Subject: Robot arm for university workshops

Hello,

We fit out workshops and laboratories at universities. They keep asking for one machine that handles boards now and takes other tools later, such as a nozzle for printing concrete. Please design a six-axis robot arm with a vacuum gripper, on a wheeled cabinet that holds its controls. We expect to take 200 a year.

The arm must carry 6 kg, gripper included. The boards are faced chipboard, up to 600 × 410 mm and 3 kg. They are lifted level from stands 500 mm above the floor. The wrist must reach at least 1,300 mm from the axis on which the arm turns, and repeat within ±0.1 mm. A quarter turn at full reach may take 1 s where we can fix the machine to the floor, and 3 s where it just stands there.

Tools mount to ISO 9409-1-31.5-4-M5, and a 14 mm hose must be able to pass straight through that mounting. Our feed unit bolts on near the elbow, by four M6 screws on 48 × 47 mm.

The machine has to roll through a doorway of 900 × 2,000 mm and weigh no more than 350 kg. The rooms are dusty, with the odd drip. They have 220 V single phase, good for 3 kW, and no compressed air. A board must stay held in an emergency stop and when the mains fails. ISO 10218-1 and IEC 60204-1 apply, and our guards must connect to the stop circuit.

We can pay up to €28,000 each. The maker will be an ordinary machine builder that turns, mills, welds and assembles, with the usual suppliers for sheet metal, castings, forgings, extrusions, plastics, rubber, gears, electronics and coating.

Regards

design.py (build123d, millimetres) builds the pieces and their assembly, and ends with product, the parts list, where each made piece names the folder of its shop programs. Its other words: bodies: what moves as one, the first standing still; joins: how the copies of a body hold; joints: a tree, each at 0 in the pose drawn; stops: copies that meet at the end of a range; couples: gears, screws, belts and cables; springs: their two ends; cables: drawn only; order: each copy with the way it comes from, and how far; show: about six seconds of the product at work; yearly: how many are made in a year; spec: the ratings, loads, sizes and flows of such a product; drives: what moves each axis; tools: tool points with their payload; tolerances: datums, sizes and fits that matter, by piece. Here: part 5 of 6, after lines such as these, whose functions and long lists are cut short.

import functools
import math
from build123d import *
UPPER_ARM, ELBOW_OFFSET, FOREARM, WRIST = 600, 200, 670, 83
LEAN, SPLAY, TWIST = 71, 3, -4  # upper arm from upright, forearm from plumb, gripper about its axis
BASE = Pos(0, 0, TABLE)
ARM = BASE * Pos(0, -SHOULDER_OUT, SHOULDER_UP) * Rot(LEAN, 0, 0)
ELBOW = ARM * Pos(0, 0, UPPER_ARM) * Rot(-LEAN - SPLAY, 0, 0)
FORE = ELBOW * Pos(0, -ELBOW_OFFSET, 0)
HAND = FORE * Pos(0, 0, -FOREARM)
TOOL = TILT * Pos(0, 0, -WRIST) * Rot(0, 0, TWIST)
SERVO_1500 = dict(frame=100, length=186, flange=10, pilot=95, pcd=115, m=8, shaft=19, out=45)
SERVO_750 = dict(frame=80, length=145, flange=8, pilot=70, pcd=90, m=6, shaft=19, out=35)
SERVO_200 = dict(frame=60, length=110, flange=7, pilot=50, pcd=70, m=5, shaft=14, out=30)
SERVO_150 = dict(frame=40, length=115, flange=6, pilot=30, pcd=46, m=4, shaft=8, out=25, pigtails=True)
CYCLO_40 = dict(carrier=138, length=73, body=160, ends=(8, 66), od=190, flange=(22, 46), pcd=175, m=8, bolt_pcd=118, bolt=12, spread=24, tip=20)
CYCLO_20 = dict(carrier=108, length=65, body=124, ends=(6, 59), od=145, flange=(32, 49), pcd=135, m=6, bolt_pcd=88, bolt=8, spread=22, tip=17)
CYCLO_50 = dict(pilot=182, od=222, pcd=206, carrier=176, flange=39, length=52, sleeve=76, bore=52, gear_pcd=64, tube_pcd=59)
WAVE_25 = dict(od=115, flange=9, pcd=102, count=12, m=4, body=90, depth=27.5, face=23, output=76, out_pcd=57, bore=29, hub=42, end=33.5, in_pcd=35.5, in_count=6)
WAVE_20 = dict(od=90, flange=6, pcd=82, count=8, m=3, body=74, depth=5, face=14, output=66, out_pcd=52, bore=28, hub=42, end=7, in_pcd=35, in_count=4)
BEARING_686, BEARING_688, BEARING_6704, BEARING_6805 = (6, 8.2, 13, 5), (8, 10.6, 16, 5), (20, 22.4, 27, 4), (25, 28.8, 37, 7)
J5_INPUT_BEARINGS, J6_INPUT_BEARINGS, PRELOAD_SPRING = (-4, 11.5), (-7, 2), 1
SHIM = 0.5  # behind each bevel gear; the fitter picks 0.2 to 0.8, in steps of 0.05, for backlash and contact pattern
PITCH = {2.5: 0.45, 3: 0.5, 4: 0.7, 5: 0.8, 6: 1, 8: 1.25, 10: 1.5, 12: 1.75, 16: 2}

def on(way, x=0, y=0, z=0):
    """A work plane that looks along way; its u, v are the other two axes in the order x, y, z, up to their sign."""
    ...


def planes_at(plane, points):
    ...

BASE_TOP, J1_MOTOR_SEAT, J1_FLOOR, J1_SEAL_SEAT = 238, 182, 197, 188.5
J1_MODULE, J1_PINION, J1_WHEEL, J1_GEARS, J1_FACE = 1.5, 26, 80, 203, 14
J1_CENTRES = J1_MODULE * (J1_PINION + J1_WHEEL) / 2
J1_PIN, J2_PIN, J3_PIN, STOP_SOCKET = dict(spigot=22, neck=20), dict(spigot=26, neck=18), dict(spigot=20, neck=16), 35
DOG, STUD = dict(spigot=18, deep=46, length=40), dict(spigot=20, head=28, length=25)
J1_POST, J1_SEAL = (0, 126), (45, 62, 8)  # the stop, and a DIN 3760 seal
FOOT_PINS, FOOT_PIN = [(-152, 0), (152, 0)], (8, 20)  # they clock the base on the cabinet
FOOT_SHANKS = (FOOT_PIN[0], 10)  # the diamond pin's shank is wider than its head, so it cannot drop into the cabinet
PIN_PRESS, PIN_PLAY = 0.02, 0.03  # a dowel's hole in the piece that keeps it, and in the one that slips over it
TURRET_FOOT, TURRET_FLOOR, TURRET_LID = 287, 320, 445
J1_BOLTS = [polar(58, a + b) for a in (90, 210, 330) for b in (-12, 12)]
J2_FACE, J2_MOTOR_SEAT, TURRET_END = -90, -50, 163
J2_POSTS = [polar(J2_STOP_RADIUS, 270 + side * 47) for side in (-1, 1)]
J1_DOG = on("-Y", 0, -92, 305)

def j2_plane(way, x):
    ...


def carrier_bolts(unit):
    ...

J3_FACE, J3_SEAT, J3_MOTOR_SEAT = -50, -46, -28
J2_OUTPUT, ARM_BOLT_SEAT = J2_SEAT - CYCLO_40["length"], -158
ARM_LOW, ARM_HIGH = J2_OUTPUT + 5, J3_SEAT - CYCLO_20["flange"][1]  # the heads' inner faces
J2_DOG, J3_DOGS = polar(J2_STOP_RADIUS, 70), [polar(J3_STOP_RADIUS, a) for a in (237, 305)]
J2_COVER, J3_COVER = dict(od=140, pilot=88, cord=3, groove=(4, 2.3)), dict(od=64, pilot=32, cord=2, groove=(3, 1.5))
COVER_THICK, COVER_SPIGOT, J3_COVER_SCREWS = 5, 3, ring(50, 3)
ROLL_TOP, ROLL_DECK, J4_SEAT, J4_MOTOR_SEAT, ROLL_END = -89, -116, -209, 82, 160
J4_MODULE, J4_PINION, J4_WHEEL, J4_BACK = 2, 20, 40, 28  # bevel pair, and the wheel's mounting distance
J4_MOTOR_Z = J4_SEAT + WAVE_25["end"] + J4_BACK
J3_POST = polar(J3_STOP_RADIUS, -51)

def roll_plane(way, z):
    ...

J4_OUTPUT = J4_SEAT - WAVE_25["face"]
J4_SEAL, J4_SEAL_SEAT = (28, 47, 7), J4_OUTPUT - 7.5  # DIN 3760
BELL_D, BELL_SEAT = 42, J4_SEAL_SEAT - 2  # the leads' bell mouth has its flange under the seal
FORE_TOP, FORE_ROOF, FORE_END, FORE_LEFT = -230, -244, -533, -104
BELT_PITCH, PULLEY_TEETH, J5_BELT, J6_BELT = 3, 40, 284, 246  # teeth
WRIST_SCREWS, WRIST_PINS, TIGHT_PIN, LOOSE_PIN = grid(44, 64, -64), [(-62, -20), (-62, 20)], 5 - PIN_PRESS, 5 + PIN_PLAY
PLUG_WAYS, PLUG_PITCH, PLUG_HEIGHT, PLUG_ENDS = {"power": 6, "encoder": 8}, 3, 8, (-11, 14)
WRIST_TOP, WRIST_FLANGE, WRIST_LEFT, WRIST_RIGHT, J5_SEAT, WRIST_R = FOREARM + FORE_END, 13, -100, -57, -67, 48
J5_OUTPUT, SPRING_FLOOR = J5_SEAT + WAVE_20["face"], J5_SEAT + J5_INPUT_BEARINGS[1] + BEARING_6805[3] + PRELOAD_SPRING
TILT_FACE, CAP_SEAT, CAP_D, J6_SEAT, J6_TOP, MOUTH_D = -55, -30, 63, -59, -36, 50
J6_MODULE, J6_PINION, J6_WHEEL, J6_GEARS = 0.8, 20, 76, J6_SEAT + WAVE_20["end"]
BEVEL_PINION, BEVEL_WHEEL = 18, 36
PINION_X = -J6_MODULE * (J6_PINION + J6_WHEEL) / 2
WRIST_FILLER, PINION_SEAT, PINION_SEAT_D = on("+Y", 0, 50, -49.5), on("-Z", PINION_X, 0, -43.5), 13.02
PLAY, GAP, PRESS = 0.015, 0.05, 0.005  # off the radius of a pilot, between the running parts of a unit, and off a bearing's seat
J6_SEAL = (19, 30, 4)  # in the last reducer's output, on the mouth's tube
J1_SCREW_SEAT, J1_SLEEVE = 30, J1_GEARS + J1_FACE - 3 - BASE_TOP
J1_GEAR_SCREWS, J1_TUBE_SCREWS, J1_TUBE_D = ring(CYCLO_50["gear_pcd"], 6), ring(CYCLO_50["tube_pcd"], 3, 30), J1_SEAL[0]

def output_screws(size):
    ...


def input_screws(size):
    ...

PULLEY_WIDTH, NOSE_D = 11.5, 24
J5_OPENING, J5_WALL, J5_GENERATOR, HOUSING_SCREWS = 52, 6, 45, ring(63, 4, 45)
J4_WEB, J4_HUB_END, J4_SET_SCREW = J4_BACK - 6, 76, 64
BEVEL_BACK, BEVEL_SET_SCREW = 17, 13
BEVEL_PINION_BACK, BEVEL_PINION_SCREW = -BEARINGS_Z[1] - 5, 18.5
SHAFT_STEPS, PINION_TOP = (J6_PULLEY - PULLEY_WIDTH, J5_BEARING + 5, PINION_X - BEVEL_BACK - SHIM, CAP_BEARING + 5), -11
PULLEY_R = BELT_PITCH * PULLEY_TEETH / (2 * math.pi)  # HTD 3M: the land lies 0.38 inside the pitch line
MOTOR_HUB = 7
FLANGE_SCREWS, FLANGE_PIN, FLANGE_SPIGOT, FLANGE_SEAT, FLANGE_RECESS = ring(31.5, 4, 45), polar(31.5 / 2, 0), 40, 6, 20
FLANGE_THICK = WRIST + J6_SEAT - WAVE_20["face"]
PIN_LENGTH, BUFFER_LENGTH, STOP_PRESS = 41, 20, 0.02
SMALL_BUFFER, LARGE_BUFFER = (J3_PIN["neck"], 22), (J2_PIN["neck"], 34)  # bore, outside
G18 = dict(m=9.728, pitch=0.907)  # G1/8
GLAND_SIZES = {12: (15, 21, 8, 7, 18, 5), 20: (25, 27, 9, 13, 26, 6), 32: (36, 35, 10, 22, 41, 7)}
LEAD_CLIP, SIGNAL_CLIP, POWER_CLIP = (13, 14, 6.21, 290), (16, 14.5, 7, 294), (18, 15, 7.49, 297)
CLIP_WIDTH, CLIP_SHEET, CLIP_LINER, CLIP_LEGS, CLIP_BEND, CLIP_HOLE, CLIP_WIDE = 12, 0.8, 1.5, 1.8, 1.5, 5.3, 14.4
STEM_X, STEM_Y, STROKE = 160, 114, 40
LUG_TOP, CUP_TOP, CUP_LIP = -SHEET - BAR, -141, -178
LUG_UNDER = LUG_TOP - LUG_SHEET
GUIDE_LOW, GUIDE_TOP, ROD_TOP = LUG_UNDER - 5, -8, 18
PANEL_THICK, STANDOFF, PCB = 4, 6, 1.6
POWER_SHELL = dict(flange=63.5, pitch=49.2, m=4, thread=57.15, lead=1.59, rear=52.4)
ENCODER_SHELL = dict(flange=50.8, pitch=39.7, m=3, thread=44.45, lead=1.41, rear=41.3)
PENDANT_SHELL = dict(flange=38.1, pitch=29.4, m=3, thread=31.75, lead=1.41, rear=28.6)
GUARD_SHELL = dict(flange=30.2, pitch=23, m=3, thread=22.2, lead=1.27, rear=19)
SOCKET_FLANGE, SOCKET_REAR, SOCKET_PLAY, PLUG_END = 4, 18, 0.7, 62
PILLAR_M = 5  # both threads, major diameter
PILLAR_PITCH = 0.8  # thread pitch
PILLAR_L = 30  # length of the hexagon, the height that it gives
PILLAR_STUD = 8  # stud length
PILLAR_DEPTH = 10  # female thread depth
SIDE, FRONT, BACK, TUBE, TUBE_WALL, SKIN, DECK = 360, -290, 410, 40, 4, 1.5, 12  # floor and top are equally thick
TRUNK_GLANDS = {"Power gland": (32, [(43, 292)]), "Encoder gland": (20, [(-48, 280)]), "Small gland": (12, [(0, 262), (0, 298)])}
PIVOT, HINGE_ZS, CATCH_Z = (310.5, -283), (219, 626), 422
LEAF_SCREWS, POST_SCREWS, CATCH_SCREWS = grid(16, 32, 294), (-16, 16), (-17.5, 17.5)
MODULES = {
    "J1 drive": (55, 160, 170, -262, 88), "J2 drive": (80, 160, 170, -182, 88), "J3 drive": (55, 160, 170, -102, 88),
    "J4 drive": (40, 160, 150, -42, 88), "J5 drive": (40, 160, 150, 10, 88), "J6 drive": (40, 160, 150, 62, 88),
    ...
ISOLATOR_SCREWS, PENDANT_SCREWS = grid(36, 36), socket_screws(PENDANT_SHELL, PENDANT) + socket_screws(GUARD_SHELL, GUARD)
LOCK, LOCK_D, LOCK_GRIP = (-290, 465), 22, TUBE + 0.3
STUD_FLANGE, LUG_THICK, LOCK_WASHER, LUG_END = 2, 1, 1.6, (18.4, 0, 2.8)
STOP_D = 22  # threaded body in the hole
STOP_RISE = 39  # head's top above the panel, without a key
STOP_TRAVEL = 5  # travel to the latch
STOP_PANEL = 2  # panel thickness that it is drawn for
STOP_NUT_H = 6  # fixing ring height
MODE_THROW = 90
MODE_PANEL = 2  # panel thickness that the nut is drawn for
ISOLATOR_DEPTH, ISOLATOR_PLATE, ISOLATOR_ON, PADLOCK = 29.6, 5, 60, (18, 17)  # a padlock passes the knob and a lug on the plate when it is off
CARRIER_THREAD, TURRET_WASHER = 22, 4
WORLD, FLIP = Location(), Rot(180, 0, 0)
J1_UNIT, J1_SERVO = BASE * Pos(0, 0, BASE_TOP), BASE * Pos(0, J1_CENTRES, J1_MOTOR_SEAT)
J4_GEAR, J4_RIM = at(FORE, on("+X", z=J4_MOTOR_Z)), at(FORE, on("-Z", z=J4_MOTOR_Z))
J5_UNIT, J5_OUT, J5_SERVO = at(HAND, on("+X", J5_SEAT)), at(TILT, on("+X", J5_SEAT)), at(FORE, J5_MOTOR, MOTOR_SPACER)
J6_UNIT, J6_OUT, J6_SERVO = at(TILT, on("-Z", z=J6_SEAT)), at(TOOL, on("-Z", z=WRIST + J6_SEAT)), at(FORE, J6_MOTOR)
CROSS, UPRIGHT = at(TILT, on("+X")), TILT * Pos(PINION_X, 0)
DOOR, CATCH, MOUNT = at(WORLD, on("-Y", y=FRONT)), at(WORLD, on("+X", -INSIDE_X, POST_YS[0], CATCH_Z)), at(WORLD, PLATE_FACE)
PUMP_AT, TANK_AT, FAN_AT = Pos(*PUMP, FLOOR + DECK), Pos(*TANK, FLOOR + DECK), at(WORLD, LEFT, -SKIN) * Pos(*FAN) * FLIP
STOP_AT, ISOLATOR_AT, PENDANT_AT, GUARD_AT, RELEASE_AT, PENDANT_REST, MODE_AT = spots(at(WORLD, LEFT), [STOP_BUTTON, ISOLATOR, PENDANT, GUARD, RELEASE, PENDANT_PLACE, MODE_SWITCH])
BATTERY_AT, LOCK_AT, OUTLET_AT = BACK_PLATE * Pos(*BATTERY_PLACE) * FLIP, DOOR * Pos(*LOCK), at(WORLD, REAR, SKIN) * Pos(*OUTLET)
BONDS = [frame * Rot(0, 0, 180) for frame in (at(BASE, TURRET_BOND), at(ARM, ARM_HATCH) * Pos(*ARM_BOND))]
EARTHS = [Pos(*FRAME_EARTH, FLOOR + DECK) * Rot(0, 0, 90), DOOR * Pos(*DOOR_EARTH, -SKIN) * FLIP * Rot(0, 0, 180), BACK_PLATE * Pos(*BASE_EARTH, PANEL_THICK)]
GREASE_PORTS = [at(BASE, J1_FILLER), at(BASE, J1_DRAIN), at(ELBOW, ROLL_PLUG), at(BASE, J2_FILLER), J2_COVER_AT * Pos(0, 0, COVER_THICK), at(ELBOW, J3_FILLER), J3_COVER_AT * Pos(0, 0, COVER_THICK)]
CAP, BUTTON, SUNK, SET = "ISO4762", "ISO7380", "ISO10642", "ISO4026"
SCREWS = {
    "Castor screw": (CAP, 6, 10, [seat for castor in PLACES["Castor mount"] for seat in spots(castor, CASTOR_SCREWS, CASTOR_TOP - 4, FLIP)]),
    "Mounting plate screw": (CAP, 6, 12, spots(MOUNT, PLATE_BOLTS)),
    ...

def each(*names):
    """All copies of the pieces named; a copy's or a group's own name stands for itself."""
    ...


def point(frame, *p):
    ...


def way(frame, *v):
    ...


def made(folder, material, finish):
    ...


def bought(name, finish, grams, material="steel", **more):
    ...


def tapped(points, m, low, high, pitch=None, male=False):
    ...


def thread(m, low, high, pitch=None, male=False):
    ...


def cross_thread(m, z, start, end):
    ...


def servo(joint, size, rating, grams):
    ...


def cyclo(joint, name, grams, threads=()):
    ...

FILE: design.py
def wave(joint, size, name, grams, nose=False):
    return {
        f"{joint} reducer case": bought(name, "blackened steel", grams[0], threads=tapped(HOUSING_SCREWS * nose, 3, -size["depth"], J5_WALL - 0.5 - size["depth"])),
        f"{joint} reducer output": bought(name, "steel", grams[1], threads=tapped(output_screws(size), 4, size["face"] - 9, size["face"])),
        f"{joint} reducer input": bought(name, "steel", grams[2], threads=[] if nose else tapped(input_screws(size), 3, -size["end"], 8 - size["end"])),
    }


def fitting(name):
    sold = "push-in pneumatic fitting G1/8, 6 mm tube, straight"
    return {name: bought(sold, "nickel", 11, "brass", threads=thread(G18["m"], -6, 0, G18["pitch"], True)), f"{name} collar": bought(sold, "#2a3fd0 plastic", 0.5, "acetal (POM)")}


def connector(socket, plug, shell, insert, grams):
    coupling = lambda low, male: thread(shell["thread"], low, 19, shell["lead"], male)
    return {socket: bought(f"flange socket MIL-DTL-5015 {insert}", "zinc steel", grams, "aluminium", threads=coupling(SOCKET_FLANGE, True)),
            plug: bought(f"cable plug MIL-DTL-5015 {insert}", "zinc steel", round(1.8 * grams), "aluminium", threads=coupling(9, False))}


def gland(name, m, grams, nut=None, kind="cable gland"):
    body = {name: bought(f"{kind} M{m} x 1.5, nylon", "black plastic", grams, "PA6", threads=thread(m, -GLAND_SIZES[m][2], 0, 1.5, True))}
    return {**body, nut or f"{name} nut": bought(f"gland locknut M{m} x 1.5", "black plastic", round(grams / 6, 1), "PA6", threads=thread(m, 0, GLAND_SIZES[m][5], 1.5))}


def clip(name, size, grams):
    """Its thin band is bent open by hand, for the bundle and the screw."""
    sold = f"P-clip {size[0]} mm, band {CLIP_WIDTH} wide, rubber-lined steel, M5"
    return {name: bought(sold, "zinc steel", grams, flexible=True), f"{name} liner": bought(sold, "black rubber", round(grams / 4, 1), "rubber", flexible=True)}


def pulley(bore, grams, z):
    return bought(f"timing pulley HTD 3M, {PULLEY_TEETH} teeth, 9 mm belt, bore {bore}", "aluminium", grams, "aluminium", threads=cross_thread(3, z, bore / 2, 10 if z < 0 else PULLEY_R - 1.7))


YELLOW, BLACK, WHITE = "#f2cf0c paint", "#17181c paint", "#e4e9ee paint"
YELLOW_PLASTIC, BLACK_PLASTIC = YELLOW.replace("paint", "plastic"), BLACK.replace("paint", "plastic")
A356, BAR_ALLOY, SHEET_ALLOY, MILD, COLD_ROLLED, GEAR_STEEL = "aluminium A356", "aluminium 6061-T6", "aluminium 5052-H32", "mild steel S235", "steel DC01", "alloy steel 42CrMo4"  # the foundry ages A356 to T6
J1_REDUCER = "hollow cycloidal reducer, size 50C, ratio 32.5, 490 N m, with main bearings and seals"
CASTOR, HINGE, FAN_UNIT = "levelling castor 60, 250 kg, with NBR pad", "concealed cabinet hinge 46 mm", "axial fan 120 x 120 x 25, 24 V, 4 W"
STOP, SWITCH = "emergency stop button 22 mm, 40 mm head, twist release, 2 NC", "main switch 250 V 20 A, 0-1, 2 poles, plate 48 x 48, padlockable"
TEACH = "teach pendant 24 V with two-channel emergency stop, enabling switch and reset, 8 m lead, and a pot magnet in its back"
KEY_SWITCH = "panel key switch 22 mm, 2 positions, maintained, 1 NO + 1 NC"
DOOR_LOCK = "quarter-turn cabinet lock M22 for an 8 mm square key, grip 40, cam 45"
STEM, CUP = f"sprung level compensator M16 x 1, {STROKE} mm stroke, G1/8, spring 4 to 12 N", "flat suction cup 80 mm, NBR, with G1/8 back"
UNITS = {
    "J1 drive": ("servo drive 220 V 750 W, 16 A peak, EtherCAT, safe torque off, separate control supply, DC link terminals", 1200), "J2 drive": ("servo drive 220 V 1.5 kW, 28 A peak, EtherCAT, safe torque off, separate control supply, DC link terminals, chopper for 20 ohm or more", 1900),
    "J3 drive": ("servo drive 220 V 750 W, 16 A peak, EtherCAT, safe torque off, separate control supply, DC link terminals", 1200), "J4 drive": ("servo drive 220 V 200 W, 6 A peak, EtherCAT, safe torque off, separate control supply", 800),
    "J5 drive": ("servo drive 220 V 150 W, 6 A peak, EtherCAT, safe torque off, separate control supply", 800), "J6 drive": ("servo drive 220 V 150 W, 6 A peak, EtherCAT, safe torque off, separate control supply", 800),
    "Controller": ("six-axis motion controller 24 V 20 W, EtherCAT, 16 inputs and 16 outputs", 900), "Braking resistor": ("braking resistor 30 ohm 300 W with thermal switch", 550),
    "Breaker": ("circuit breaker, 2 poles, C16", 250), "Mains filter": ("mains filter 250 V 20 A", 450), "Contactor": ("contactor 25 A, coil 24 V 5 W, with mirror contact", 480),
    "Safety relay": ("configurable safety relay 24 V 5 W, two-channel inputs for stop, guard, enabling and mode, monitored reset, delayed contacts", 340), "Power supply": ("enclosed power supply 220 V to 24 V 150 W", 480),
    "Terminal strip": ("terminal strip 500 V 32 A, 40 ways on two levels", 380), "Vacuum valve": ("3/2 vacuum solenoid valve 24 V 3 W, open to the tank at rest, silencer in its vent", 160),
    "Vacuum switch": ("in-line vacuum switch 24 V, 0 to -100 kPa, two 6 mm ports", 60), "Earth bar": ("earth terminal bar, 12 ways, 10 mm2", 110),
}
METAL_UNITS = {"Braking resistor": "aluminium", "Mains filter": "aluminium", "Power supply": "aluminium", "Earth bar": "brass"}
PIECES = {
    "Cabinet floor": made("cabinet_floor", MILD, WHITE), "Cabinet top": made("cabinet_top", MILD, WHITE), "Castor plate": made("castor_plate", MILD, WHITE),
    "Front post": made("front_post", MILD, WHITE), "Rear post": made("rear_post", MILD, WHITE), "Side rail": made("side_rail", MILD, WHITE),
    "Cross rail": made("cross_rail", MILD, WHITE), "Carrier": made("carrier", MILD, WHITE), "Bearer": made("bearer", MILD, WHITE),
    "Right panel": made("right_panel", COLD_ROLLED, WHITE), "Left panel": made("left_panel", COLD_ROLLED, WHITE), "Back panel": made("back_panel", COLD_ROLLED, WHITE),
    "Door": made("door", COLD_ROLLED, WHITE), "Mounting plate": made("mounting_plate", "galvanised steel DX51D", "zinc steel"), "Gland plate": made("gland_plate", MILD, "dark grey paint"),
    "Brake board": made("brake_board", "FR4", "green plastic"), "Battery board": made("battery_board", "FR4", "green plastic"),
    "Base": made("base", "cast iron", BLACK), "Side cover": made("side_cover", BAR_ALLOY, BLACK), "Connector plate": made("connector_plate", MILD, BLACK),
    "J1 pinion": made("j1_pinion", GEAR_STEEL, "steel"), "Centre gear": made("centre_gear", GEAR_STEEL, "steel"), "J1 tube": made("j1_tube", BAR_ALLOY, "aluminium"),

    "Stop post": made("stop_post", "steel C45", "blackened steel"), "Stop dog": made("stop_dog", GEAR_STEEL, "blackened steel"), "Shoulder stop": made("shoulder_stop", "steel C45", "blackened steel"),
    "Elbow stop": made("elbow_stop", "steel C45", "blackened steel"), "Stop stud": made("stop_stud", "steel C45", "blackened steel"),
    "Bell mouth": made("bell_mouth", "acetal (POM)", "white plastic"), "Plug bracket": made("plug_bracket", "galvanised steel DX51D", "zinc steel"),
    "J4 wheel shim": made("j4_shim", "stainless steel 304", "stainless steel"), "Bearing housing": made("bearing_housing", "steel C45", "steel"),
    "Turret": made("turret", A356, YELLOW), "Turret lid": made("turret_lid", SHEET_ALLOY, YELLOW), "Shoulder cover": made("shoulder_cover", "ABS", YELLOW_PLASTIC),
    "Upper arm": made("upper_arm", A356, YELLOW), "Shoulder cap": made("shoulder_cap", "ABS", YELLOW_PLASTIC), "Elbow cap": made("elbow_cap", "ABS", YELLOW_PLASTIC), "Arm hatch": made("arm_hatch", SHEET_ALLOY, YELLOW),
    "J2 cover": made("j2_cover", "steel C45", "blackened steel"), "J3 cover": made("j3_cover", "steel C45", "blackened steel"),
    "Elbow": made("elbow", A356, YELLOW), "Elbow cover": made("elbow_cover", "ABS", YELLOW_PLASTIC), "Roll cap": made("roll_cap", "ABS", BLACK_PLASTIC), "Top plate": made("top_plate", SHEET_ALLOY, BLACK),
    "J4 ring": made("j4_ring", BAR_ALLOY, BLACK), "J4 tube": made("j4_tube", BAR_ALLOY, "aluminium"),
    "Forearm": made("forearm", A356, YELLOW), "Forearm cover": made("forearm_cover", "ABS", YELLOW_PLASTIC), "Manifold": made("manifold", BAR_ALLOY, "aluminium"), "Motor plate": made("motor_plate", MILD, "blackened steel"),
    "Wrist arm": made("wrist_arm", A356, BLACK), "Wrist cover": made("wrist_cover", SHEET_ALLOY, BLACK),
    "Tilting body": made("tilting_body", A356, BLACK), "Tilt cap": made("tilt_cap", BAR_ALLOY, BLACK), "Mouth": made("mouth", BAR_ALLOY, BLACK), "J6 ring": made("j6_ring", BAR_ALLOY, BLACK),
    "Cross shaft": made("cross_shaft", GEAR_STEEL, "steel"), "Pinion shaft": made("pinion_shaft", GEAR_STEEL, "steel"), "Bearing spacer": made("bearing_spacer", "steel C45", "steel"),
    "J6 wheel": made("j6_wheel", GEAR_STEEL, "steel"), "Tool flange": made("tool_flange", "steel C45", "blackened steel"),
    "Wrist gasket": made("wrist_gasket", "rubber NBR", "black rubber"), "Centring ring": made("centring_ring", "stainless steel 304", "stainless steel"),
    "Gripper plate": made("gripper_plate", "stainless steel 304", "stainless steel"), "Gripper bar": made("gripper_bar", "stainless steel 304", "stainless steel"), "Lug": made("lug", "stainless steel 304", "stainless steel"),

    "Castor mount": bought(CASTOR, "zinc steel", 260), "Castor body": bought(CASTOR, WHITE, 380, "aluminium"), "Castor wheel": bought(CASTOR, "black plastic", 55, "PA6"), "Castor foot": bought(CASTOR, "black plastic", 80, "PA6"),
    "Castor pad": bought(CASTOR, "black rubber", 7, "rubber NBR"),
    "Hinge frame leaf": bought(HINGE, "zinc steel", 22), "Hinge door leaf": bought(HINGE, "zinc steel", 50, threads=[{"male": False, "d": 4, "pitch": PITCH[4], "from": [u - PIVOT[0], FRONT + SKIN - PIVOT[1], z], "to": [u - PIVOT[0], FRONT + SKIN - PIVOT[1] + 4, z]} for u, z in LEAF_SCREWS]),
    "Magnetic catch": bought("magnetic door catch, 4 kg", "white plastic", 20, "ABS"), "Grip cup": bought("recessed grip cup 81 x 42, self-adhesive flange", WHITE.replace("paint", "plastic"), 20, "ABS"),
    "Lock body": bought(DOOR_LOCK, "chrome", 45, "zinc", threads=thread(LOCK_D, -18, 0, 1.5, True)), "Lock nut": bought(DOOR_LOCK, "zinc steel", 10, threads=thread(LOCK_D, 0, 5, 1.5)),
    "Lock spindle": bought(DOOR_LOCK, "chrome", 35, "zinc"), "Lock cam": bought(DOOR_LOCK, "zinc steel", 30),
    "Lid strip": bought("self-adhesive EPDM foam strip 3 x 2, 140 long", "black rubber", 0.3, "rubber"),
    "Sealant bead": bought("polyurethane sealant, grey", "dark grey rubber", 6, "TPU"), "Air filter": bought("louvred fan guard 120 mm with filter mat, IP43", "dark grey plastic", 70, "ABS"), "Panel nut": {"bought": "ISO4032 M4"},
    "Brake release": bought("brake release unit 24 V, six hold-to-run changeover buttons", "dark grey plastic", 140, "PC-ABS V0"),
    "Pendant": bought(TEACH, "dark grey plastic", 1200, "PC-ABS V0"), "Pendant magnet": bought(TEACH, "zinc steel", 110),
    **{name: bought(sold, METAL_UNITS.get(name, "dark grey plastic"), grams, METAL_UNITS.get(name, "PC-ABS V0")) for name, (sold, grams) in UNITS.items()},
    "Earth stud": bought("flanged weld stud M6 x 10, coppered", "copper", 4, threads=thread(6, STUD_FLANGE, STUD_FLANGE + 10, male=True)), "Earth nut": {"bought": "ISO4032 M6"},
    **dict.fromkeys(("Earth lug", "Bond lug"), bought("crimp ring terminal M6, bare, 4-6 mm2", "tin", 1.9, "copper")),
    **dict.fromkeys(("Earth lock washer", "Bond lock washer"), bought("spring lock washer M6, DIN 127 B, 6.1 x 11.8 x 1.6", "zinc steel", 0.9)),
    "Vacuum pump": bought("diaphragm vacuum pump 24 V 30 W, 25 l/min, -80 kPa, with filter and check valve", "aluminium", 900, "aluminium"), "Vacuum tank": bought("vacuum reservoir 0.75 l, with two 6 mm ports", "aluminium", 420, "aluminium"),
    "Fan frame": bought(FAN_UNIT, "black plastic", 100, "PBT-GF30"), "Fan rotor": bought(FAN_UNIT, "dark grey plastic", 70, "PBT-GF30"), "Fan nut": {"bought": "ISO4032 M4"},
    "Stop button body": bought(STOP, "yellow plastic", 14, "PA6", threads=thread(STOP_D, -13, -0.5, 1.5, True)), "Stop button head": bought(STOP, "red plastic", 14, "PA6"),
    "Stop button nut": bought(STOP, "grey plastic", 4, "PA6", threads=thread(STOP_D, -STOP_PANEL - STOP_NUT_H, -STOP_PANEL, 1.5)), "Stop button contacts": bought(STOP, "dark grey plastic", 28, "PA6"),
    "Mode switch head": bought(KEY_SWITCH, "black plastic", 12, "PA6", threads=thread(STOP_D, -16, -SKIN, 1.5, True)), "Mode switch lock": bought(KEY_SWITCH, "chrome", 24, "zinc"),
    "Mode switch nut": bought(KEY_SWITCH, "grey plastic", 2.5, "PA6", threads=thread(STOP_D, -MODE_PANEL - 5, -MODE_PANEL, 1.5)), "Mode switch contacts": bought(KEY_SWITCH, "grey plastic", 31, "PA6"),
    **clip("Power clip", POWER_CLIP, 7.3), **clip("Signal clip", SIGNAL_CLIP, 6.8), **clip("Lead clip", LEAD_CLIP, 6.1),
    "Clip pillar": bought("male-female hexagon standoff M5 x 30 + 8, 8 across flats, brass", "brass", 14, "brass", threads=thread(PILLAR_M, -PILLAR_STUD, -1.5 * PILLAR_PITCH, male=True) + thread(PILLAR_M, PILLAR_L - PILLAR_DEPTH, PILLAR_L)),
    **{f"Wrist {kind} {half}": bought(f"panel-mounted crimp connector pair, {PLUG_PITCH} mm pitch, {ways} ways, keyed and latched, 600 V 8 A", "black plastic", 2, "PA6 V0") for kind, ways in PLUG_WAYS.items() for half in ("socket", "plug")},
    "Isolator body": bought(SWITCH, "dark grey plastic", 90, "PA6", threads=tapped(ISOLATOR_SCREWS, 4, -SKIN - 12, -SKIN)), "Isolator plate": bought(SWITCH, "yellow plastic", 12, "PA6"), "Isolator knob": bought(SWITCH, "red plastic", 10, "PA6"),
    **gland("Mains gland", 20, 10), **gland("Harness gland", 32, 28, "Hatch gland nut", "split cable gland with a slit insert for nine leads,"), **gland("Power gland", 32, 28), **gland("Encoder gland", 20, 10), **gland("Small gland", 12, 3),
    "Grommet": bought("rubber grommet for a 20 mm hole, 20 x 15, 3 mm panel", "black rubber", 2.2, "rubber", flexible=True), "Lead bush": bought("slit push-in cable bush for an 18 mm hole, two bores of 6", "black rubber", 3, "rubber"),
    **dict.fromkeys(("Brake board standoff", "Battery board standoff"), bought("male-female hexagon standoff M3 x 6 + 4", "brass", 1.3, "brass", threads=thread(3, -4, 0, male=True) + thread(3, STANDOFF - 5, STANDOFF))),
    **connector("Power socket", "Power plug", POWER_SHELL, "36-7, keyed, 7 contacts of 23 A and 40 of 13 A", 140), **connector("Base socket", "Base plug", ENCODER_SHELL, "28-21, keyed, 37 contacts of 13 A", 85),
    **connector("Pendant socket", "Pendant plug", PENDANT_SHELL, "20-29, keyed, 17 contacts of 13 A", 45), **connector("Guard socket", "Guard plug", GUARD_SHELL, "14S-6, keyed, 6 contacts of 13 A", 22), "Pendant socket nut": {"bought": "ISO4032 M3"},
    "Vacuum bulkhead": bought("push-in bulkhead union M14 x 1, 6 mm tube", "nickel", 24, "brass", threads=thread(14, -18, 0, 1, True)), "Bulkhead nut": {"bought": "ISO4035 M14x1"},
    **servo("J1", SERVO_750, "750 W, 2.4 N m, brake 24 V 3.2 N m", 3000), **servo("J2", SERVO_1500, "1.5 kW, 4.9 N m, brake 24 V 8 N m", 5900),
    **servo("J3", SERVO_750, "750 W, 2.4 N m, brake 24 V 3.2 N m", 3000), **servo("J4", SERVO_200, "200 W, 0.64 N m, brake 24 V 1.3 N m", 1300),
    **servo("J5", SERVO_150, "150 W, 0.48 N m, brake 24 V 0.48 N m", 800), **servo("J6", SERVO_150, "150 W, 0.48 N m, brake 24 V 0.48 N m", 800),
    "J1 reducer case": bought(J1_REDUCER, "blackened steel", 4900),
    "J1 reducer output": bought(J1_REDUCER, "blackened steel", 8700, threads=tapped(J1_BOLTS, 10, CYCLO_50["length"] - 18, CYCLO_50["length"]) + tapped(J1_TUBE_SCREWS, 4, CYCLO_50["length"] - 10, CYCLO_50["length"])),
    "J1 reducer input": bought(J1_REDUCER, "steel", 1000, threads=tapped(J1_GEAR_SCREWS, 5, J1_SLEEVE, J1_SLEEVE + 12)),
    **cyclo("J2", "cycloidal reducer, size 40E, ratio 121, 412 N m, with main bearings and seals", (3000, 6300, 280), tapped(carrier_bolts(CYCLO_40), 12, CYCLO_40["length"] - CARRIER_THREAD, CYCLO_40["length"])),
    **cyclo("J3", "cycloidal reducer, size 20E, ratio 105, 167 N m, with main bearings and seals", (1400, 3300, 200), tapped(J3_COVER_SCREWS, 4, CYCLO_20["length"] - 10, CYCLO_20["length"])),
    **wave("J4", WAVE_25, "hollow strain wave reducer, size 25, ratio 50, with crossed roller bearing, two input bearings and seals", (850, 900, 300)),
    **wave("J5", WAVE_20, "flat hollow strain wave reducer, size 20, ratio 80, with sealed crossed roller bearing, wave generator on a shaft with 25 mm journals, 0.15 N m idle", (260, 190, 110), nose=True),
    **wave("J6", WAVE_20, "flat hollow strain wave reducer, size 20, ratio 30, with sealed crossed roller bearing, wave generator bored for two 27 mm bearings, 0.2 N m idle", (240, 280, 110)),
    **{f"{joint} seal": bought("rotary shaft seal {} x {} x {}, type A, nbr".format(*size), "black rubber", grams, "rubber NBR") for joint, size, grams in (("J1", J1_SEAL, 16), ("J4", J4_SEAL, 10), ("J6", J6_SEAL, 1.5))},
    **{f"{joint} O-ring": {"bought": f"ORING {size['pilot']}x{size['cord']}"} for joint, size in (("J2", J2_COVER), ("J3", J3_COVER))},
    "Channel plug": bought("push-in blanking plug for a 65 mm hole", "black rubber", 12, "rubber NBR"), "Key way plug": bought("push-in blanking plug for a 9 mm hole", "black rubber", 0.5, "rubber NBR"),
    "Wrist grease plug": bought("taper screw plug DIN 906 M8 x 1, coated with sealant", "blackened steel", 2.5, threads=thread(8, -8, 0, 1, True)),
    "Turret washer": bought("hardened washer DIN 6340, 10.5 x 21 x 4", "blackened steel", 8), "Motor spacer": bought("aluminium round spacer M4 x 10, plain, outside 8", "aluminium", 1, "aluminium"),
    **{name: bought("polyurethane buffer sleeve {} x {} x {}, 90 Shore A".format(*size, BUFFER_LENGTH), "black rubber", grams, "TPU") for name, size, grams in (("Stop pad", SMALL_BUFFER, 4.5), ("Stop sleeve", LARGE_BUFFER, 16))},
    **{name: bought(f"shim ring {size} x {SHIM}, steel", "steel", grams) for name, size, grams in (("J4 pinion shim", "DIN 988, 6 x 12", 0.3), ("Wrist wheel shim", "DIN 988, 8 x 14", 0.4), ("Wrist pinion shim", "6 x 8", 0.1))},
    "Wave washer": bought(f"wave spring washer 32 x 36.6 x 0.4 for a 37 mm bearing, free height 3, 70 N at {PRELOAD_SPRING} mm", "blackened steel", 0.8, "spring steel"),
    "Input spacer": made("input_spacer", "steel C45", "steel"),
    "Snap ring": bought("shaft circlip without lugs, SW 20 x 1.2, groove 19.2 x 1.3", "blackened steel", 1, "spring steel"),
    "J5 circlip": bought("bore circlip without lugs, 16 x 1, groove 16.8 x 1.1", "blackened steel", 0.6, "spring steel"),
    **{f"J6 input bearing {side} ring": bought("thin section ball bearing 6704 ZZ, 20 x 27 x 4, 1.4 kN", "steel", grams) for side, grams in (("inner", 2), ("outer", 4))},
    "Grease plug": bought("screw plug DIN 908 M10 x 1", "blackened steel", 7, threads=thread(10, -8, 0, 1, True)), "Plug ring": bought("sealing washer DIN 7603 A, 10 x 13.5 x 1", "copper", 0.5, "copper"),
    "J4 bevel wheel": bought("straight bevel gear, module 2, 40 teeth, hardened steel, recess 42 H7", "steel", 260),
    "J4 bevel pinion": bought("straight bevel gear, module 2, 20 teeth, hardened steel, bore 14 x 24.5 with keyway", "steel", 235, threads=cross_thread(4, J4_SET_SCREW, 9.3, 14)),
    "Wrist bevel wheel": bought("straight bevel gear, module 0.8, 36 teeth, hardened steel, bore 8", "steel", 22, threads=cross_thread(3, BEVEL_SET_SCREW, 4, 8)),
    "Wrist bevel pinion": bought("straight bevel gear, module 0.8, 18 teeth, hardened steel, bore 6", "steel", 7, threads=cross_thread(3, BEVEL_PINION_SCREW, 3, 5.5)),
    "Motor pulley": pulley(8, 37, -MOTOR_HUB / 2), "J5 pulley": pulley(NOSE_D, 19, PULLEY_WIDTH / 2), "J6 pulley": pulley(8, 32, PULLEY_WIDTH / 2),
    **{f"{joint} belt": bought(f"timing belt HTD 3M, 3 mm pitch, 9 wide, endless, {count} teeth", "black rubber", 17, "rubber", flexible=True) for joint, count in (("J5", J5_BELT), ("J6", J6_BELT))},
    **{f"{place} bearing {side} ring": {"bought": f"BEARING {size}"} for place, size in (("Cap", 686), ("Pinion", 686)) for side in ("inner", "outer")},
    # The seals of the 688 and the 6805 keep the wrist's grease off the belts
    **{f"Shaft bearing {side} ring": bought("ball bearing 688 2RS, 8 x 16 x 5, 1.2 kN, light-contact lips", "steel", grams) for side, grams in (("inner", 1.2), ("outer", 2.8))},
    **{f"J5 input bearing {side} ring": bought("thin section ball bearing 6805 2RS, 25 x 37 x 7, 4.3 kN, light-contact lips", "steel", grams) for side, grams in (("inner", 7), ("outer", 15))},
    "Foot pin": {"bought": "ISO2338 {}x{}".format(*FOOT_PIN)}, "Diamond pin": bought("diamond locating pin {} x {}, shank {}, hardened".format(*FOOT_PIN, FOOT_SHANKS[1]), "steel", 8),
    "Wrist pin": {"bought": "ISO2338 5x12"}, "Tool pin": {"bought": "ISO2338 5x10"},
    **fitting("Manifold fitting"), **fitting("Stem fitting"),
    "Stem guide": bought(STEM, "nickel", 34, "brass", threads=thread(16, LUG_UNDER, GUIDE_TOP, 1, True)),
    "Stem rod": bought(STEM, "zinc steel", 100, threads=thread(G18["m"], CUP_TOP - 7, CUP_TOP, G18["pitch"], True) + thread(G18["m"], ROD_TOP - 8, ROD_TOP, G18["pitch"])),
    "Stem spring": bought(STEM, "stainless steel", 6, "stainless steel 304"), "Stem nut": {"bought": "ISO4035 M16x1"},
    "Cup back": bought(CUP, "aluminium", 36, "aluminium", threads=thread(G18["m"], -9, 0, G18["pitch"])), "Suction cup": bought(CUP, "#23252d rubber", 45, "rubber NBR"),
    "Cable tie": bought("nylon tie, 4.8 wide, 530 long", "white plastic", 3, "PA6", flexible=True),
    "Work board": bought("faced chipboard 600 x 408 x 12", "#eef2f7 paint", 1900, "MDF", prop=True),  # chipboard, which the vacuum holds to the cups
    **{name: {"bought": f"{standard} M{m}x{length}", "finish": "zinc steel" if standard == BUTTON else "blackened steel"} for name, (standard, m, length, _) in SCREWS.items()},
}

EARTH_PIECES = ("Earth stud", "Earth lug", "Earth lock washer", "Earth nut")
BODIES = {
    "cabinet": [],  # with the castors and the fan's rotor, whose own turning is left out
    "stop button": each("Stop button head"),
    "isolator": each("Isolator knob"),
    "mode key": each("Mode switch lock"),
    "door": each("Door", "Hinge door leaf", "Door screw, thread lock", "Grip cup", "Lock body", "Lock nut", *(f"{name}-2" for name in EARTH_PIECES)),
    "lock": each("Lock spindle", "Lock cam"),
    "J1 rotor": each("J1 motor rotor", "J1 pinion", "J1 pinion set screw, thread lock"),
    "J1 input": each("J1 reducer input", "Centre gear", "Centre gear screw, thread lock"),
    "turret": each("Turret", "J1 reducer output", "Turret bolt", "J1 tube", "J1 tube screw, thread lock", "Stop dog", "Stop stud-1", "Stop stud-2", "Harness gland-1", "Clip pillar", "Lead clip-1", "Lead clip liner-1", "Clip screw, thread lock-3",
                   "Turret lid", "Lid strip", "Turret lid screw, thread lock", "Shoulder cover", "Shoulder cover screw", "J2 motor case", "J2 motor screw", "J2 reducer case", "J2 case screw",
                   "Turret washer", "Grease plug-4", "Plug ring-4", "Bond lug-1", "Bond lock washer-1", "Bond screw-1"),
    "J2 rotor": each("J2 motor rotor", "J2 reducer input", "J2 input screw, thread lock"),
    "upper arm": each("Upper arm", "J2 reducer carrier", "J2 carrier bolt", "J3 reducer case", "J3 case screw", "Shoulder cap", "Shoulder cap screw", "Elbow cap", "Elbow cap screw", "Arm hatch", "Hatch screw, thread lock",
                      "Harness gland-2", "Harness gland-3", "Hatch gland nut", "Elbow stop", "Stop pad-2", "Stop pad-3", "Shoulder stop", "Stop sleeve",
                      "J2 cover", "J2 O-ring", "Grease plug-5", "Plug ring-5", "Bond lug-2", "Bond lock washer-2", "Bond screw-2"),
    "elbow": each("Elbow", "J3 reducer carrier", "J3 carrier bolt", "J3 motor case", "J3 motor screw", "Elbow cover", "Elbow cover screw", "Stop stud-3", "Harness gland-4", "Roll cap", "Roll cap screw",
                  "Top plate", "Top plate screw", "Grommet", "Lead bush", "Grease plug-3", "Plug ring-3", "J4 motor case", "J4 motor screw", "J4 reducer case", "J4 ring", "J4 ring screw", "J4 tube", "J4 tube screw, thread lock",
                  "J3 cover", "J3 O-ring", "J3 cover screw", "Grease plug-6", "Plug ring-6", "Grease plug-7", "Plug ring-7"),
    "J3 rotor": each("J3 motor rotor", "J3 reducer input", "J3 input screw, thread lock"),
    "J4 rotor": each("J4 motor rotor", "J4 bevel pinion", "J4 pinion shim", "J4 pinion set screw, thread lock"),
    "J4 input": each("J4 reducer input", "J4 bevel wheel", "J4 wheel shim", "J4 wheel screw, thread lock"),
    "forearm": each("Forearm", "J4 seal", "J4 reducer output", "Forearm screw", "Forearm cover", "Forearm cover screw", "Cable tie", "Manifold", "Manifold screw", "Manifold fitting", "Manifold fitting collar", "Motor plate", "Motor plate screw",
                    "J5 motor case", "J5 motor screw", "J6 motor case", "J6 motor screw", "J5 belt", "J6 belt", "Wrist arm", "Wrist pin", "Wrist arm screw", "Wrist cover", "Wrist cover screw", "J5 reducer case", "J5 case screw",
                    "Channel plug", "Key way plug", "Motor spacer", "Motor spacer screw", "Bell mouth", "Plug bracket", "Wrist power socket", "Wrist power plug", "Wrist encoder socket", "Wrist encoder plug",
                    *each("Lead clip")[1:], *each("Lead clip liner")[1:], *each("Clip screw, thread lock")[3:], "Bearing housing", "Bearing housing screw, thread lock", "J5 input bearing outer ring-1"),
    "J5 rotor": each("J5 motor rotor", "Motor pulley-1", "Motor pulley set screw, thread lock-1"),
    "J6 rotor": each("J6 motor rotor", "Motor pulley-2", "Motor pulley set screw, thread lock-2"),
    "J5 input": each("J5 reducer input", "J5 pulley", "J5 pulley set screw, thread lock", "Shaft bearing outer ring", "J5 circlip", "J5 input bearing inner ring"),
    "tilting body": each("Tilting body", "J5 reducer output", "Tilting body screw", "Tilt cap", "Tilt cap screw", "Cap bearing outer ring", "Pinion bearing outer ring", "Bearing spacer", "Spacer set screw, thread lock",
                         "Mouth", "J6 reducer case", "J6 ring", "J6 ring screw", "Wrist gasket", "Wrist grease plug", "J5 input bearing outer ring-2", "Wave washer", "J6 input bearing inner ring", "Input spacer", "Snap ring"),
    "cross shaft": each("Cross shaft", "J6 pulley", "J6 pulley set screw, thread lock", "Wrist bevel wheel", "Wrist wheel shim", "Bevel wheel set screw, thread lock", "Shaft bearing inner ring", "Cap bearing inner ring"),
    "pinion shaft": each("Pinion shaft", "Wrist bevel pinion", "Wrist pinion shim", "Bevel pinion set screw, thread lock", "Pinion bearing inner ring"),
    "J6 input": each("J6 reducer input", "J6 wheel", "J6 wheel screw, thread lock", "J6 input bearing outer ring"),
    "gripper": each("Tool flange", "J6 reducer output", "J6 seal", "Tool flange screw", "Tool pin", "Centring ring", "Gripper plate", "Gripper screw", "Gripper bar", "Lug", "Stem guide", "Stem nut", "Stem spring"),
    "cups": each("Stem rod", "Cup back", "Suction cup", "Stem fitting", "Stem fitting collar", "Work board"),  # each of the four stems is sprung by itself
}

X, Y, Z = (1, 0, 0), (0, 1, 0), (0, 0, 1)
BEND = 180 - LEAN - SPLAY  # of the forearm against the upper arm


def hinge(name, parent, child, frame, axis, **more):
    return {"name": name, "type": "hinge", "on": parent, "moves": child, "at": point(frame, 0, 0, 0), "axis": way(frame, *axis), **more}


JOINTS = [
    hinge("J1", "cabinet", "turret", BASE, Z, range=[-170, 170]),
    hinge("J2", "turret", "upper arm", ARM, X, range=[-90 - LEAN, 135 - LEAN]),  # with the base turned, the arm can meet the cabinet's edge sooner, and the controller's model keeps it off
    hinge("J3", "upper arm", "elbow", ELBOW, X, range=[-88 - BEND, 168 - BEND]),
    hinge("J4", "elbow", "forearm", FORE, Z, range=[-170, 170]),
    hinge("J5", "forearm", "tilting body", HAND, X, range=[-115 - SPLAY, 115 - SPLAY]),  # past 100 this gripper can meet the forearm, and the controller's model of the tool keeps it off
    hinge("J6", "tilting body", "gripper", TOOL, Z, range=[-150, 150]),  # as far as the gripper's tubes reach; the bare flange turns on
    {"name": "cup stroke", "type": "slide", "on": "gripper", "moves": "cups", "at": point(TOOL, STEM_X, STEM_Y, LUG_TOP), "axis": way(TOOL, *Z), "range": [0, STROKE]},
    hinge("door", "cabinet", "door", Pos(*PIVOT, CATCH_Z), Z, range=[0, 101], holds_by="hand", after={"J2": -35, "J1": 90, "lock": -90}),
    hinge("lock", "door", "lock", LOCK_AT, Z, range=[-90, 0], holds_by=each("Lock spindle", "Lock body")),
    {"name": "stop button", "type": "slide", "on": "cabinet", "moves": "stop button", "at": point(STOP_AT, 0, 0, STOP_RISE), "axis": way(STOP_AT, 0, 0, -1), "range": [0, STOP_TRAVEL], "holds_by": each("Stop button head", "Stop button body")},
    hinge("isolator", "cabinet", "isolator", ISOLATOR_AT, Z, range=[0, ISOLATOR_ON], holds_by=each("Isolator knob", "Isolator body")),
    hinge("mode key", "cabinet", "mode key", MODE_AT, Z, range=[-MODE_THROW, 0], holds_by=each("Mode switch lock", "Mode switch head")),
    hinge("J1 input", "cabinet", "J1 input", J1_UNIT, Z), hinge("J1 rotor", "cabinet", "J1 rotor", J1_SERVO, Z),
    hinge("J2 rotor", "turret", "J2 rotor", ARM, X), hinge("J3 rotor", "elbow", "J3 rotor", ELBOW, X),
    hinge("J4 input", "elbow", "J4 input", FORE * Pos(0, 0, J4_SEAT), Z), hinge("J4 rotor", "elbow", "J4 rotor", J4_GEAR, Z),
    hinge("J5 input", "forearm", "J5 input", J5_UNIT, Z), hinge("J5 rotor", "forearm", "J5 rotor", J5_SERVO * FLIP, Z),
    hinge("J6 input", "tilting body", "J6 input", J6_UNIT * FLIP, Z), hinge("pinion shaft", "tilting body", "pinion shaft", UPRIGHT, Z),
    hinge("cross shaft", "tilting body", "cross shaft", CROSS, Z), hinge("J6 rotor", "forearm", "J6 rotor", J6_SERVO * FLIP, Z),
]


def couple(follows, drive, first, second, **how):
    return {"follows": follows, "drive": drive, "between": each(first, second), **how}


COUPLES = [
    couple("J1 input", "J1", "J1 reducer input", "J1 reducer output", ratio=-32.5, unit=True),
    couple("J1 rotor", "J1 input", "J1 pinion", "Centre gear", ratio=-J1_WHEEL / J1_PINION),
    couple("J2 rotor", "J2", "J2 reducer input", "J2 reducer carrier", ratio=121, unit=True),
    couple("J3 rotor", "J3", "J3 reducer input", "J3 reducer carrier", ratio=104, unit=True),
    couple("J4 input", "J4", "J4 reducer input", "J4 reducer output", ratio=-50, unit=True),
    couple("J4 rotor", "J4 input", "J4 bevel pinion", "J4 bevel wheel", ratio=J4_WHEEL / J4_PINION),
    couple("J5 input", "J5", "J5 reducer input", "J5 reducer output", ratio=-80, unit=True),
    couple("J5 rotor", "J5 input", "Motor pulley-1", "J5 pulley", belt="J5 belt-1"),
    couple("J6 input", "J6", "J6 reducer input", "J6 reducer output", ratio=-30, unit=True),
    couple("pinion shaft", "J6 input", "Pinion shaft", "J6 wheel", ratio=-J6_WHEEL / J6_PINION),
    couple("cross shaft", "pinion shaft", "Wrist bevel wheel", "Wrist bevel pinion", ratio=-BEVEL_PINION / BEVEL_WHEEL),
    couple("J6 rotor", "cross shaft", "Motor pulley-2", "J6 pulley", belt="J6 belt-1"),  # it also turns once with each turn of J5
]
# Rated and peak torque at the joint (N m), and speed (degrees a second). The controller gives these speeds only while the anchor loop is closed,
# which the site wires through its floor brackets. With the loop open, as delivered, the cabinet stands free on its pads, and J1, J2 and J3 are held to
# 50, 20 and 20 degrees a second, with ramps of 90, 60 and 60 degrees a second squared. At full reach with 6 kg, 290 N m then still hold it down
# in a stop, and if all brakes close at once its rear pads rise by 3 mm at most.
RATINGS = {"J1": (190, 570, 180), "J2": (410, 1030, 148), "J3": (167, 410, 170), "J4": (39, 98, 180), "J5": (18, 53, 225), "J6": (11, 27, 315)}
DRIVES = [{"joint": j, "by": each(f"{j} motor case", f"{j} motor rotor"), "rated": rated, "peak": peak, "speed": speed, "brake": True, **({"with": "J5"} if j == "J6" else {})} for j, (rated, peak, speed) in RATINGS.items()]


def joined(how, *pairs):
    return [[a, b, how] for first, second in pairs for a in each(first) for b in each(second)]


CORNER_POSTS = ("Front post-2", "Front post-1", "Rear post-1", "Rear post-2")
JOINS = [  # liquid sealant on reducer faces, motor flanges and G1/8 threads is not listed
    *joined("weld", ("Castor plate", "Cabinet floor"), *zip(each("Castor plate"), CORNER_POSTS), *((post, "Cabinet top") for post in CORNER_POSTS)),
    *joined("weld", *((f"Side rail-{k + side}", f"{post} post-{side}") for k in (0, 2) for side in (1, 2) for post in ("Front", "Rear"))),
    *joined("weld", *((f"Cross rail-{k + 1}", f"Side rail-{k + side}") for k in (0, 2) for side in (1, 2)), ("Cross rail-2", "Rear post"), ("Cross rail-4", "Rear post"), ("Carrier", "Rear post")),
    *joined("weld", ("Bearer", "Cross rail-3"), ("Bearer", "Cross rail-4"), ("Bearer", "Cabinet top"), ("Back panel", "Rear post")),
    *joined("weld", *((panel, f"{member}-{side}") for panel, side in (("Right panel", 1), ("Left panel", 2)) for member in ("Front post", "Rear post", "Side rail"))),
    *joined("weld", ("Gripper bar", "Gripper plate"), *((f"Lug-{k + 1}", f"Gripper bar-{k // 2 + 1}") for k in range(4))),
    *joined("weld", *zip(each("Earth stud"), ("Cabinet floor", "Door", "Connector plate"))),
    *joined("press", ("J1 seal", "Base"), ("J4 seal", "Forearm"), ("Mouth", "Tilting body"), ("Wrist pin", "Wrist arm"), ("Tool pin", "Gripper plate"), ("Lead bush", "Elbow"), ("Bell mouth", "Forearm")),
    *joined("press", ("Stop dog", "Turret"), *zip(each("Stop stud"), ("Turret", "Turret", "Elbow")), ("Shoulder stop", "Upper arm"), ("Elbow stop", "Upper arm")),
    *joined("press", ("Stop sleeve", "Shoulder stop"), *zip(each("Stop pad"), each("Stop post", "Elbow stop"))),
    *joined("press", ("J5 input bearing inner ring", "J5 reducer input"), ("J6 input bearing outer ring", "J6 reducer input")),
    *joined("snap", ("Wrist power socket", "Plug bracket"), ("Wrist encoder socket", "Plug bracket"), ("Snap ring", "Mouth"), ("J5 circlip", "J5 reducer input")),
    *joined("press", ("Stop post", "Base"), ("Foot pin", "Base"), ("Diamond pin", "Base"), ("J6 seal", "J6 reducer output"), ("Channel plug", "Forearm"), ("Key way plug", "Wrist arm"), ("Centring ring", "Gripper plate")),
    *joined("press", ("Shaft bearing outer ring", "J5 reducer input"), ("Cap bearing outer ring", "Tilt cap"), ("Pinion bearing inner ring", "Pinion shaft")),
    *joined("glue", ("Pinion bearing outer ring", "Tilting body"), ("Grip cup", "Door"), ("Lid strip", "Turret lid"), ("Sealant bead", "Gland plate"), ("Sealant bead", "Cabinet top")),  # the bearings slide in, with retaining compound
    *joined("magnet", ("Pendant magnet", "Left panel")),
    *joined("tie", ("Cable tie", "Forearm")),
]


def seat_of(frame, d, depth, size="H7", **more):
    """A pilot or seat that is held to a fit."""
    return {"at": point(frame.location, d / 2, 0, -depth), "size": size, **more}


def dowel_holes(frame, d, places=WRIST_PINS, position=0.025):
    return [{"at": point(frame.location, u, v, -3), "d": d, "size": "H7", "position": position} for u, v in places]


def sockets_of(plane, points, pin):
    return [seat_of(mouth, pin["spigot"], 10) for mouth in planes_at(plane, points)]


def held_faces(*points, place=0.05):
    """Faces that set a bevel gear's mounting distance, or a bearing's end play."""
    return [{"at": list(p), "place": place} for p in points]


GEAR_CENTRE = dict(position=0.08)  # of each of the two seats that set a mesh

TOLERANCES = {name: {"general": "ISO 2768-mK", "features": features} for name, features in {
    "Cabinet top": dowel_holes(on("+Z", z=DECK), FOOT_PIN[0] + PIN_PLAY, FOOT_PINS, 0.1),
    "Base": [seat_of(on("+Z", z=BASE_TOP), CYCLO_50["pilot"], 8, **GEAR_CENTRE), seat_of(on("-Z", 0, J1_CENTRES, J1_MOTOR_SEAT), SERVO_750["pilot"], 2, **GEAR_CENTRE), seat_of(on("+Z", z=J1_FLOOR), J1_SEAL[1], 4, "H8"),
             *sockets_of(on("+Z", z=BASE_TOP), [J1_POST], J1_PIN), *(hole for place, shank in zip(FOOT_PINS, FOOT_SHANKS) for hole in dowel_holes(on("-Z"), shank - PIN_PRESS, [place], 0.06))],
    "Turret": [seat_of(on("-Z", z=TURRET_FOOT), CYCLO_50["carrier"], 2), seat_of(j2_plane("-X", J2_FACE), CYCLO_40["body"], 8), seat_of(j2_plane("-X", J2_MOTOR_SEAT), SERVO_1500["pilot"], -5),
               *sockets_of(j2_plane("-X", J2_FACE), J2_POSTS, STUD), *sockets_of(J1_DOG, [(0, 0)], DOG)],
    "Upper arm": [seat_of(on("+X", ARM_LOW), CYCLO_40["carrier"] - 4, 3), seat_of(on("+X", ARM_HIGH, 0, UPPER_ARM), CYCLO_20["body"], 5), seat_of(on("-X", ARM_BOLT_SEAT), J2_COVER["pilot"], 8, "H8"),
                  *sockets_of(on("+X", ARM_LOW), [J2_DOG], J2_PIN), *sockets_of(on("+X", ARM_HIGH, 0, UPPER_ARM), J3_DOGS, J3_PIN)],
    "Elbow": [seat_of(on("-X", J3_FACE), CYCLO_20["carrier"], 2), seat_of(on("-X", J3_MOTOR_SEAT), SERVO_750["pilot"], -5), seat_of(roll_plane("-Z", J4_SEAT), WAVE_25["body"], 8, **GEAR_CENTRE),
              seat_of(on("+X", J4_MOTOR_SEAT, -ELBOW_OFFSET, J4_MOTOR_Z), SERVO_200["pilot"], 4, **GEAR_CENTRE), *sockets_of(on("-X", J3_FACE), [J3_POST], STUD),
              *held_faces((-51, -ELBOW_OFFSET, J4_SEAT), (J4_MOTOR_SEAT, 28 - ELBOW_OFFSET, J4_MOTOR_Z))],
    "Forearm": [seat_of(on("+Z", z=FORE_TOP), WAVE_25["output"], 1), seat_of(on("+Z", z=J4_OUTPUT), J4_SEAL[1], 4, "H8"), seat_of(on("+Z", z=BELL_SEAT), BELL_D, 1.5), *dowel_holes(on("-Z", z=FORE_END), LOOSE_PIN, position=0.04)],
    "Wrist arm": [seat_of(on("+X", J5_SEAT), WAVE_20["body"], 3), *dowel_holes(on("+Z", z=WRIST_TOP), TIGHT_PIN)],
    "Tilting body": [seat_of(on("+Z", z=J6_TOP), MOUTH_D, 4, position=0.02), seat_of(on("-X", TILT_FACE), WAVE_20["output"], 1), seat_of(on("-Z", z=J6_SEAT), WAVE_20["body"], 3, **GEAR_CENTRE),
                     seat_of(PINION_SEAT.rotated((0, 0, 90)), PINION_SEAT_D, 4, **GEAR_CENTRE), seat_of(on("+X", CAP_SEAT + 3), CAP_D, 1.5), seat_of(on("-X", J5_OUTPUT), BEARING_6805[2], 2, position=0.02),
                     *held_faces((J5_OUTPUT, 21, 0), (PINION_X, 6.2, -BEVEL_PINION_BACK))],
    "Bearing housing": [seat_of(Plane.XY, BEARING_6805[2], 0, position=0.02)],
    "Mouth": [seat_of(on("+Z", z=J6_SEAT - J6_INPUT_BEARINGS[0] - J6_TOP), BEARING_6704[0] - 2 * PRESS, 2, "h7", position=0.02)],  # it centres the J6 wave generator
    "Cross shaft": held_faces(*((4.5, 0, z) for z in SHAFT_STEPS[1:3])),
    "Tool flange": [seat_of(on("-Z"), FLANGE_SPIGOT, 3, "h8"), seat_of(on("-Z"), FLANGE_RECESS, 3), seat_of(on("+Z", z=FLANGE_THICK + 2), WAVE_20["output"], 1), seat_of(on("-Z", *FLANGE_PIN), 5, 3)],
}.items()}


def put(names, frame=None, *path):
    """One step: the copies go in; the path leads from their place outward, in that frame."""
    step = {"put": each(*names.split("; "))}
    return {**step, "path": [way(frame, *move) for move in path]} if path else step


def fasten(name, *numbers, travel=10, then=()):
    """Screws go in along their own axis; then: further moves, where they start inside something."""
    _, _, length, seats = SCREWS[name]
    numbers = numbers or range(1, len(seats) + 1)
    return {"put": [f"{name}-{k}" for k in numbers], "path": [way(seats[numbers[0] - 1], 0, 0, length + travel), *then]}


def group(name, *steps):
    return {"group": name, "steps": list(steps)}


def up(distance):
    return 0, 0, distance


def motor(joint):
    return f"{joint} motor case; {joint} motor rotor"


def reducer(joint):
    return f"{joint} reducer case; {joint} reducer output; {joint} reducer input"


def earthing(k, *then):
    return [put(f"{name}-{k}", EARTHS[k - 1], up(60), *then) for name in EARTH_PIECES[1:]]


def plugged(k):
    return [put(f"{name}-{k}", GREASE_PORTS[k - 1], up(25)) for name in ("Plug ring", "Grease plug")]


def bonding(k):
    return [put(f"Bond lug-{k}", BONDS[k - 1], up(20)), put(f"Bond lock washer-{k}", BONDS[k - 1], up(20)), fasten("Bond screw", k)]


def clipped(name, k, frame, *path):
    return put(f"{name}-{k}; {name} liner-{k}", frame, *path)


def bearing(place, k):
    return f"{place} bearing inner ring-{k}; {place} bearing outer ring-{k}"


def geared_motor(joint):
    """The reducer's input gear goes on the motor at the bench."""
    return group(f"{joint} motor", put(motor(joint)), put(f"{joint} reducer input", BASE, (-50, 0, 0)), fasten(f"{joint} input screw, thread lock"))


def wrist_motor(joint, k, frame, screw):
    return [
        group(f"{joint} motor", put(f"Motor plate-{k}"), put(motor(joint), frame, up(-40)), fasten(f"{joint} motor screw", travel=110), put(f"Motor pulley-{k}", frame, up(30)), fasten("Motor pulley set screw, thread lock", k, travel=20)),
        put(f"@{joint} motor", frame, up(170)), fasten(screw, travel=40),
    ]


ORDER = [
    put("Cabinet floor"), put("Earth stud-1", WORLD, up(20)), put("Castor plate", WORLD, up(-20)), put("Front post; Rear post", WORLD, up(20)),
    put("Side rail-1; Side rail-2", WORLD, up(700)), put("Cross rail-1; Cross rail-2", WORLD, up(700)), put("Carrier", WORLD, (0, 60, 0)),
    put("Right panel", WORLD, (30, 0, 0)), put("Left panel", WORLD, (-30, 0, 0)),
    put("Side rail-3; Side rail-4", WORLD, up(60)), put("Cross rail-3; Cross rail-4", WORLD, up(60)), put("Bearer", WORLD, up(60)),
    put("Cabinet top", WORLD, up(20)), put("Back panel", WORLD, (0, 20, 0)),
    put("Castor mount; Castor body; Castor wheel; Castor foot; Castor pad", WORLD, up(-20)), fasten("Castor screw", travel=80),
    put("Air filter-2", OUTLET_AT, up(20)), fasten("Panel screw", 1, 2, 3, 4), put("Panel nut-1; Panel nut-2; Panel nut-3; Panel nut-4", OUTLET_AT, up(-750)),
    group("electrics", put("Mounting plate"), put("; ".join(MODULES), MOUNT, up(20)), fasten("Unit screw", travel=190),
          put("Brake board standoff", MOUNT, up(20)), put("Brake board", MOUNT, up(20)), fasten("Brake board screw")),
    put("@electrics", MOUNT, up(700)), fasten("Mounting plate screw", travel=700),
    put("Vacuum pump", WORLD, up(60), (0, -500, 0)), fasten("Pump screw, thread lock", 1, 2, 3, 4, travel=120, then=[[0, -500, 0]]),
    put("Vacuum tank", WORLD, up(60), (0, -400, 0)), fasten("Pump screw, thread lock", 5, 6, 7, 8, travel=130, then=[[0, -400, 0]]), *earthing(1, (-450, 0, 0)),
    group("gland plate", put("Gland plate"), put("; ".join(TRUNK_GLANDS), WORLD, up(20)), put("; ".join(f"{name} nut" for name in TRUNK_GLANDS), WORLD, up(-20))),
    put("@gland plate", WORLD, up(40)), fasten("Gland plate screw"), {"put": each("Sealant bead"), "in_place": "poured"},
    put("Fan frame; Fan rotor", FAN_AT, up(80), (560, 0, 0)), put("Air filter-1", FAN_AT, up(-20)), fasten("Fan screw"), put("Fan nut", FAN_AT, up(20)),
    put("Stop button body; Stop button head", STOP_AT, up(30)), put("Stop button nut", STOP_AT, up(-70)), put("Stop button contacts", STOP_AT, up(-70)),
    put("Mode switch head; Mode switch lock", MODE_AT, up(30)), put("Mode switch nut", MODE_AT, up(-70)), put("Mode switch contacts", MODE_AT, up(-70)),
    put("Isolator body", ISOLATOR_AT, up(-70)), put("Isolator plate; Isolator knob", ISOLATOR_AT, up(30)), fasten("Isolator screw"),
    put("Pendant socket; Guard socket", PENDANT_AT, up(30)), fasten("Pendant socket screw", travel=20), put("Pendant socket nut", PENDANT_AT, up(-70)),
    put("Pendant plug; Guard plug", PENDANT_AT, up(30)), put("Pendant; Pendant magnet", PENDANT_AT, up(30)),
    put("Brake release", RELEASE_AT, up(50)), fasten("Panel screw", 5, 6), put("Panel nut-5; Panel nut-6", RELEASE_AT, up(-60), (620, 0, 0)),
    put("Mains gland", WORLD, (0, 30, 0)), put("Mains gland nut", WORLD, (0, -30, 0)),
    put("Magnetic catch", WORLD, (10, 0, 0), (0, -40, 0)), fasten("Catch screw"),
    put("Hinge frame leaf; Hinge door leaf", WORLD, (0, -50, 0)), fasten("Hinge screw, thread lock", travel=40, then=[[0, -60, 0]]),
    group("door", put("Door"), put("Earth stud-2", EARTHS[1], up(20)), *earthing(2), put("Grip cup", DOOR, up(-30)), put("Lock body; Lock spindle", DOOR, up(60)), put("Lock nut", DOOR, up(-60))),
    put("@door", WORLD, (0, -60, 0)), fasten("Door screw, thread lock"), put("Lock cam", WORLD, (0, 20, 0), (300, 0, 0), (0, 300, 0), up(330)),
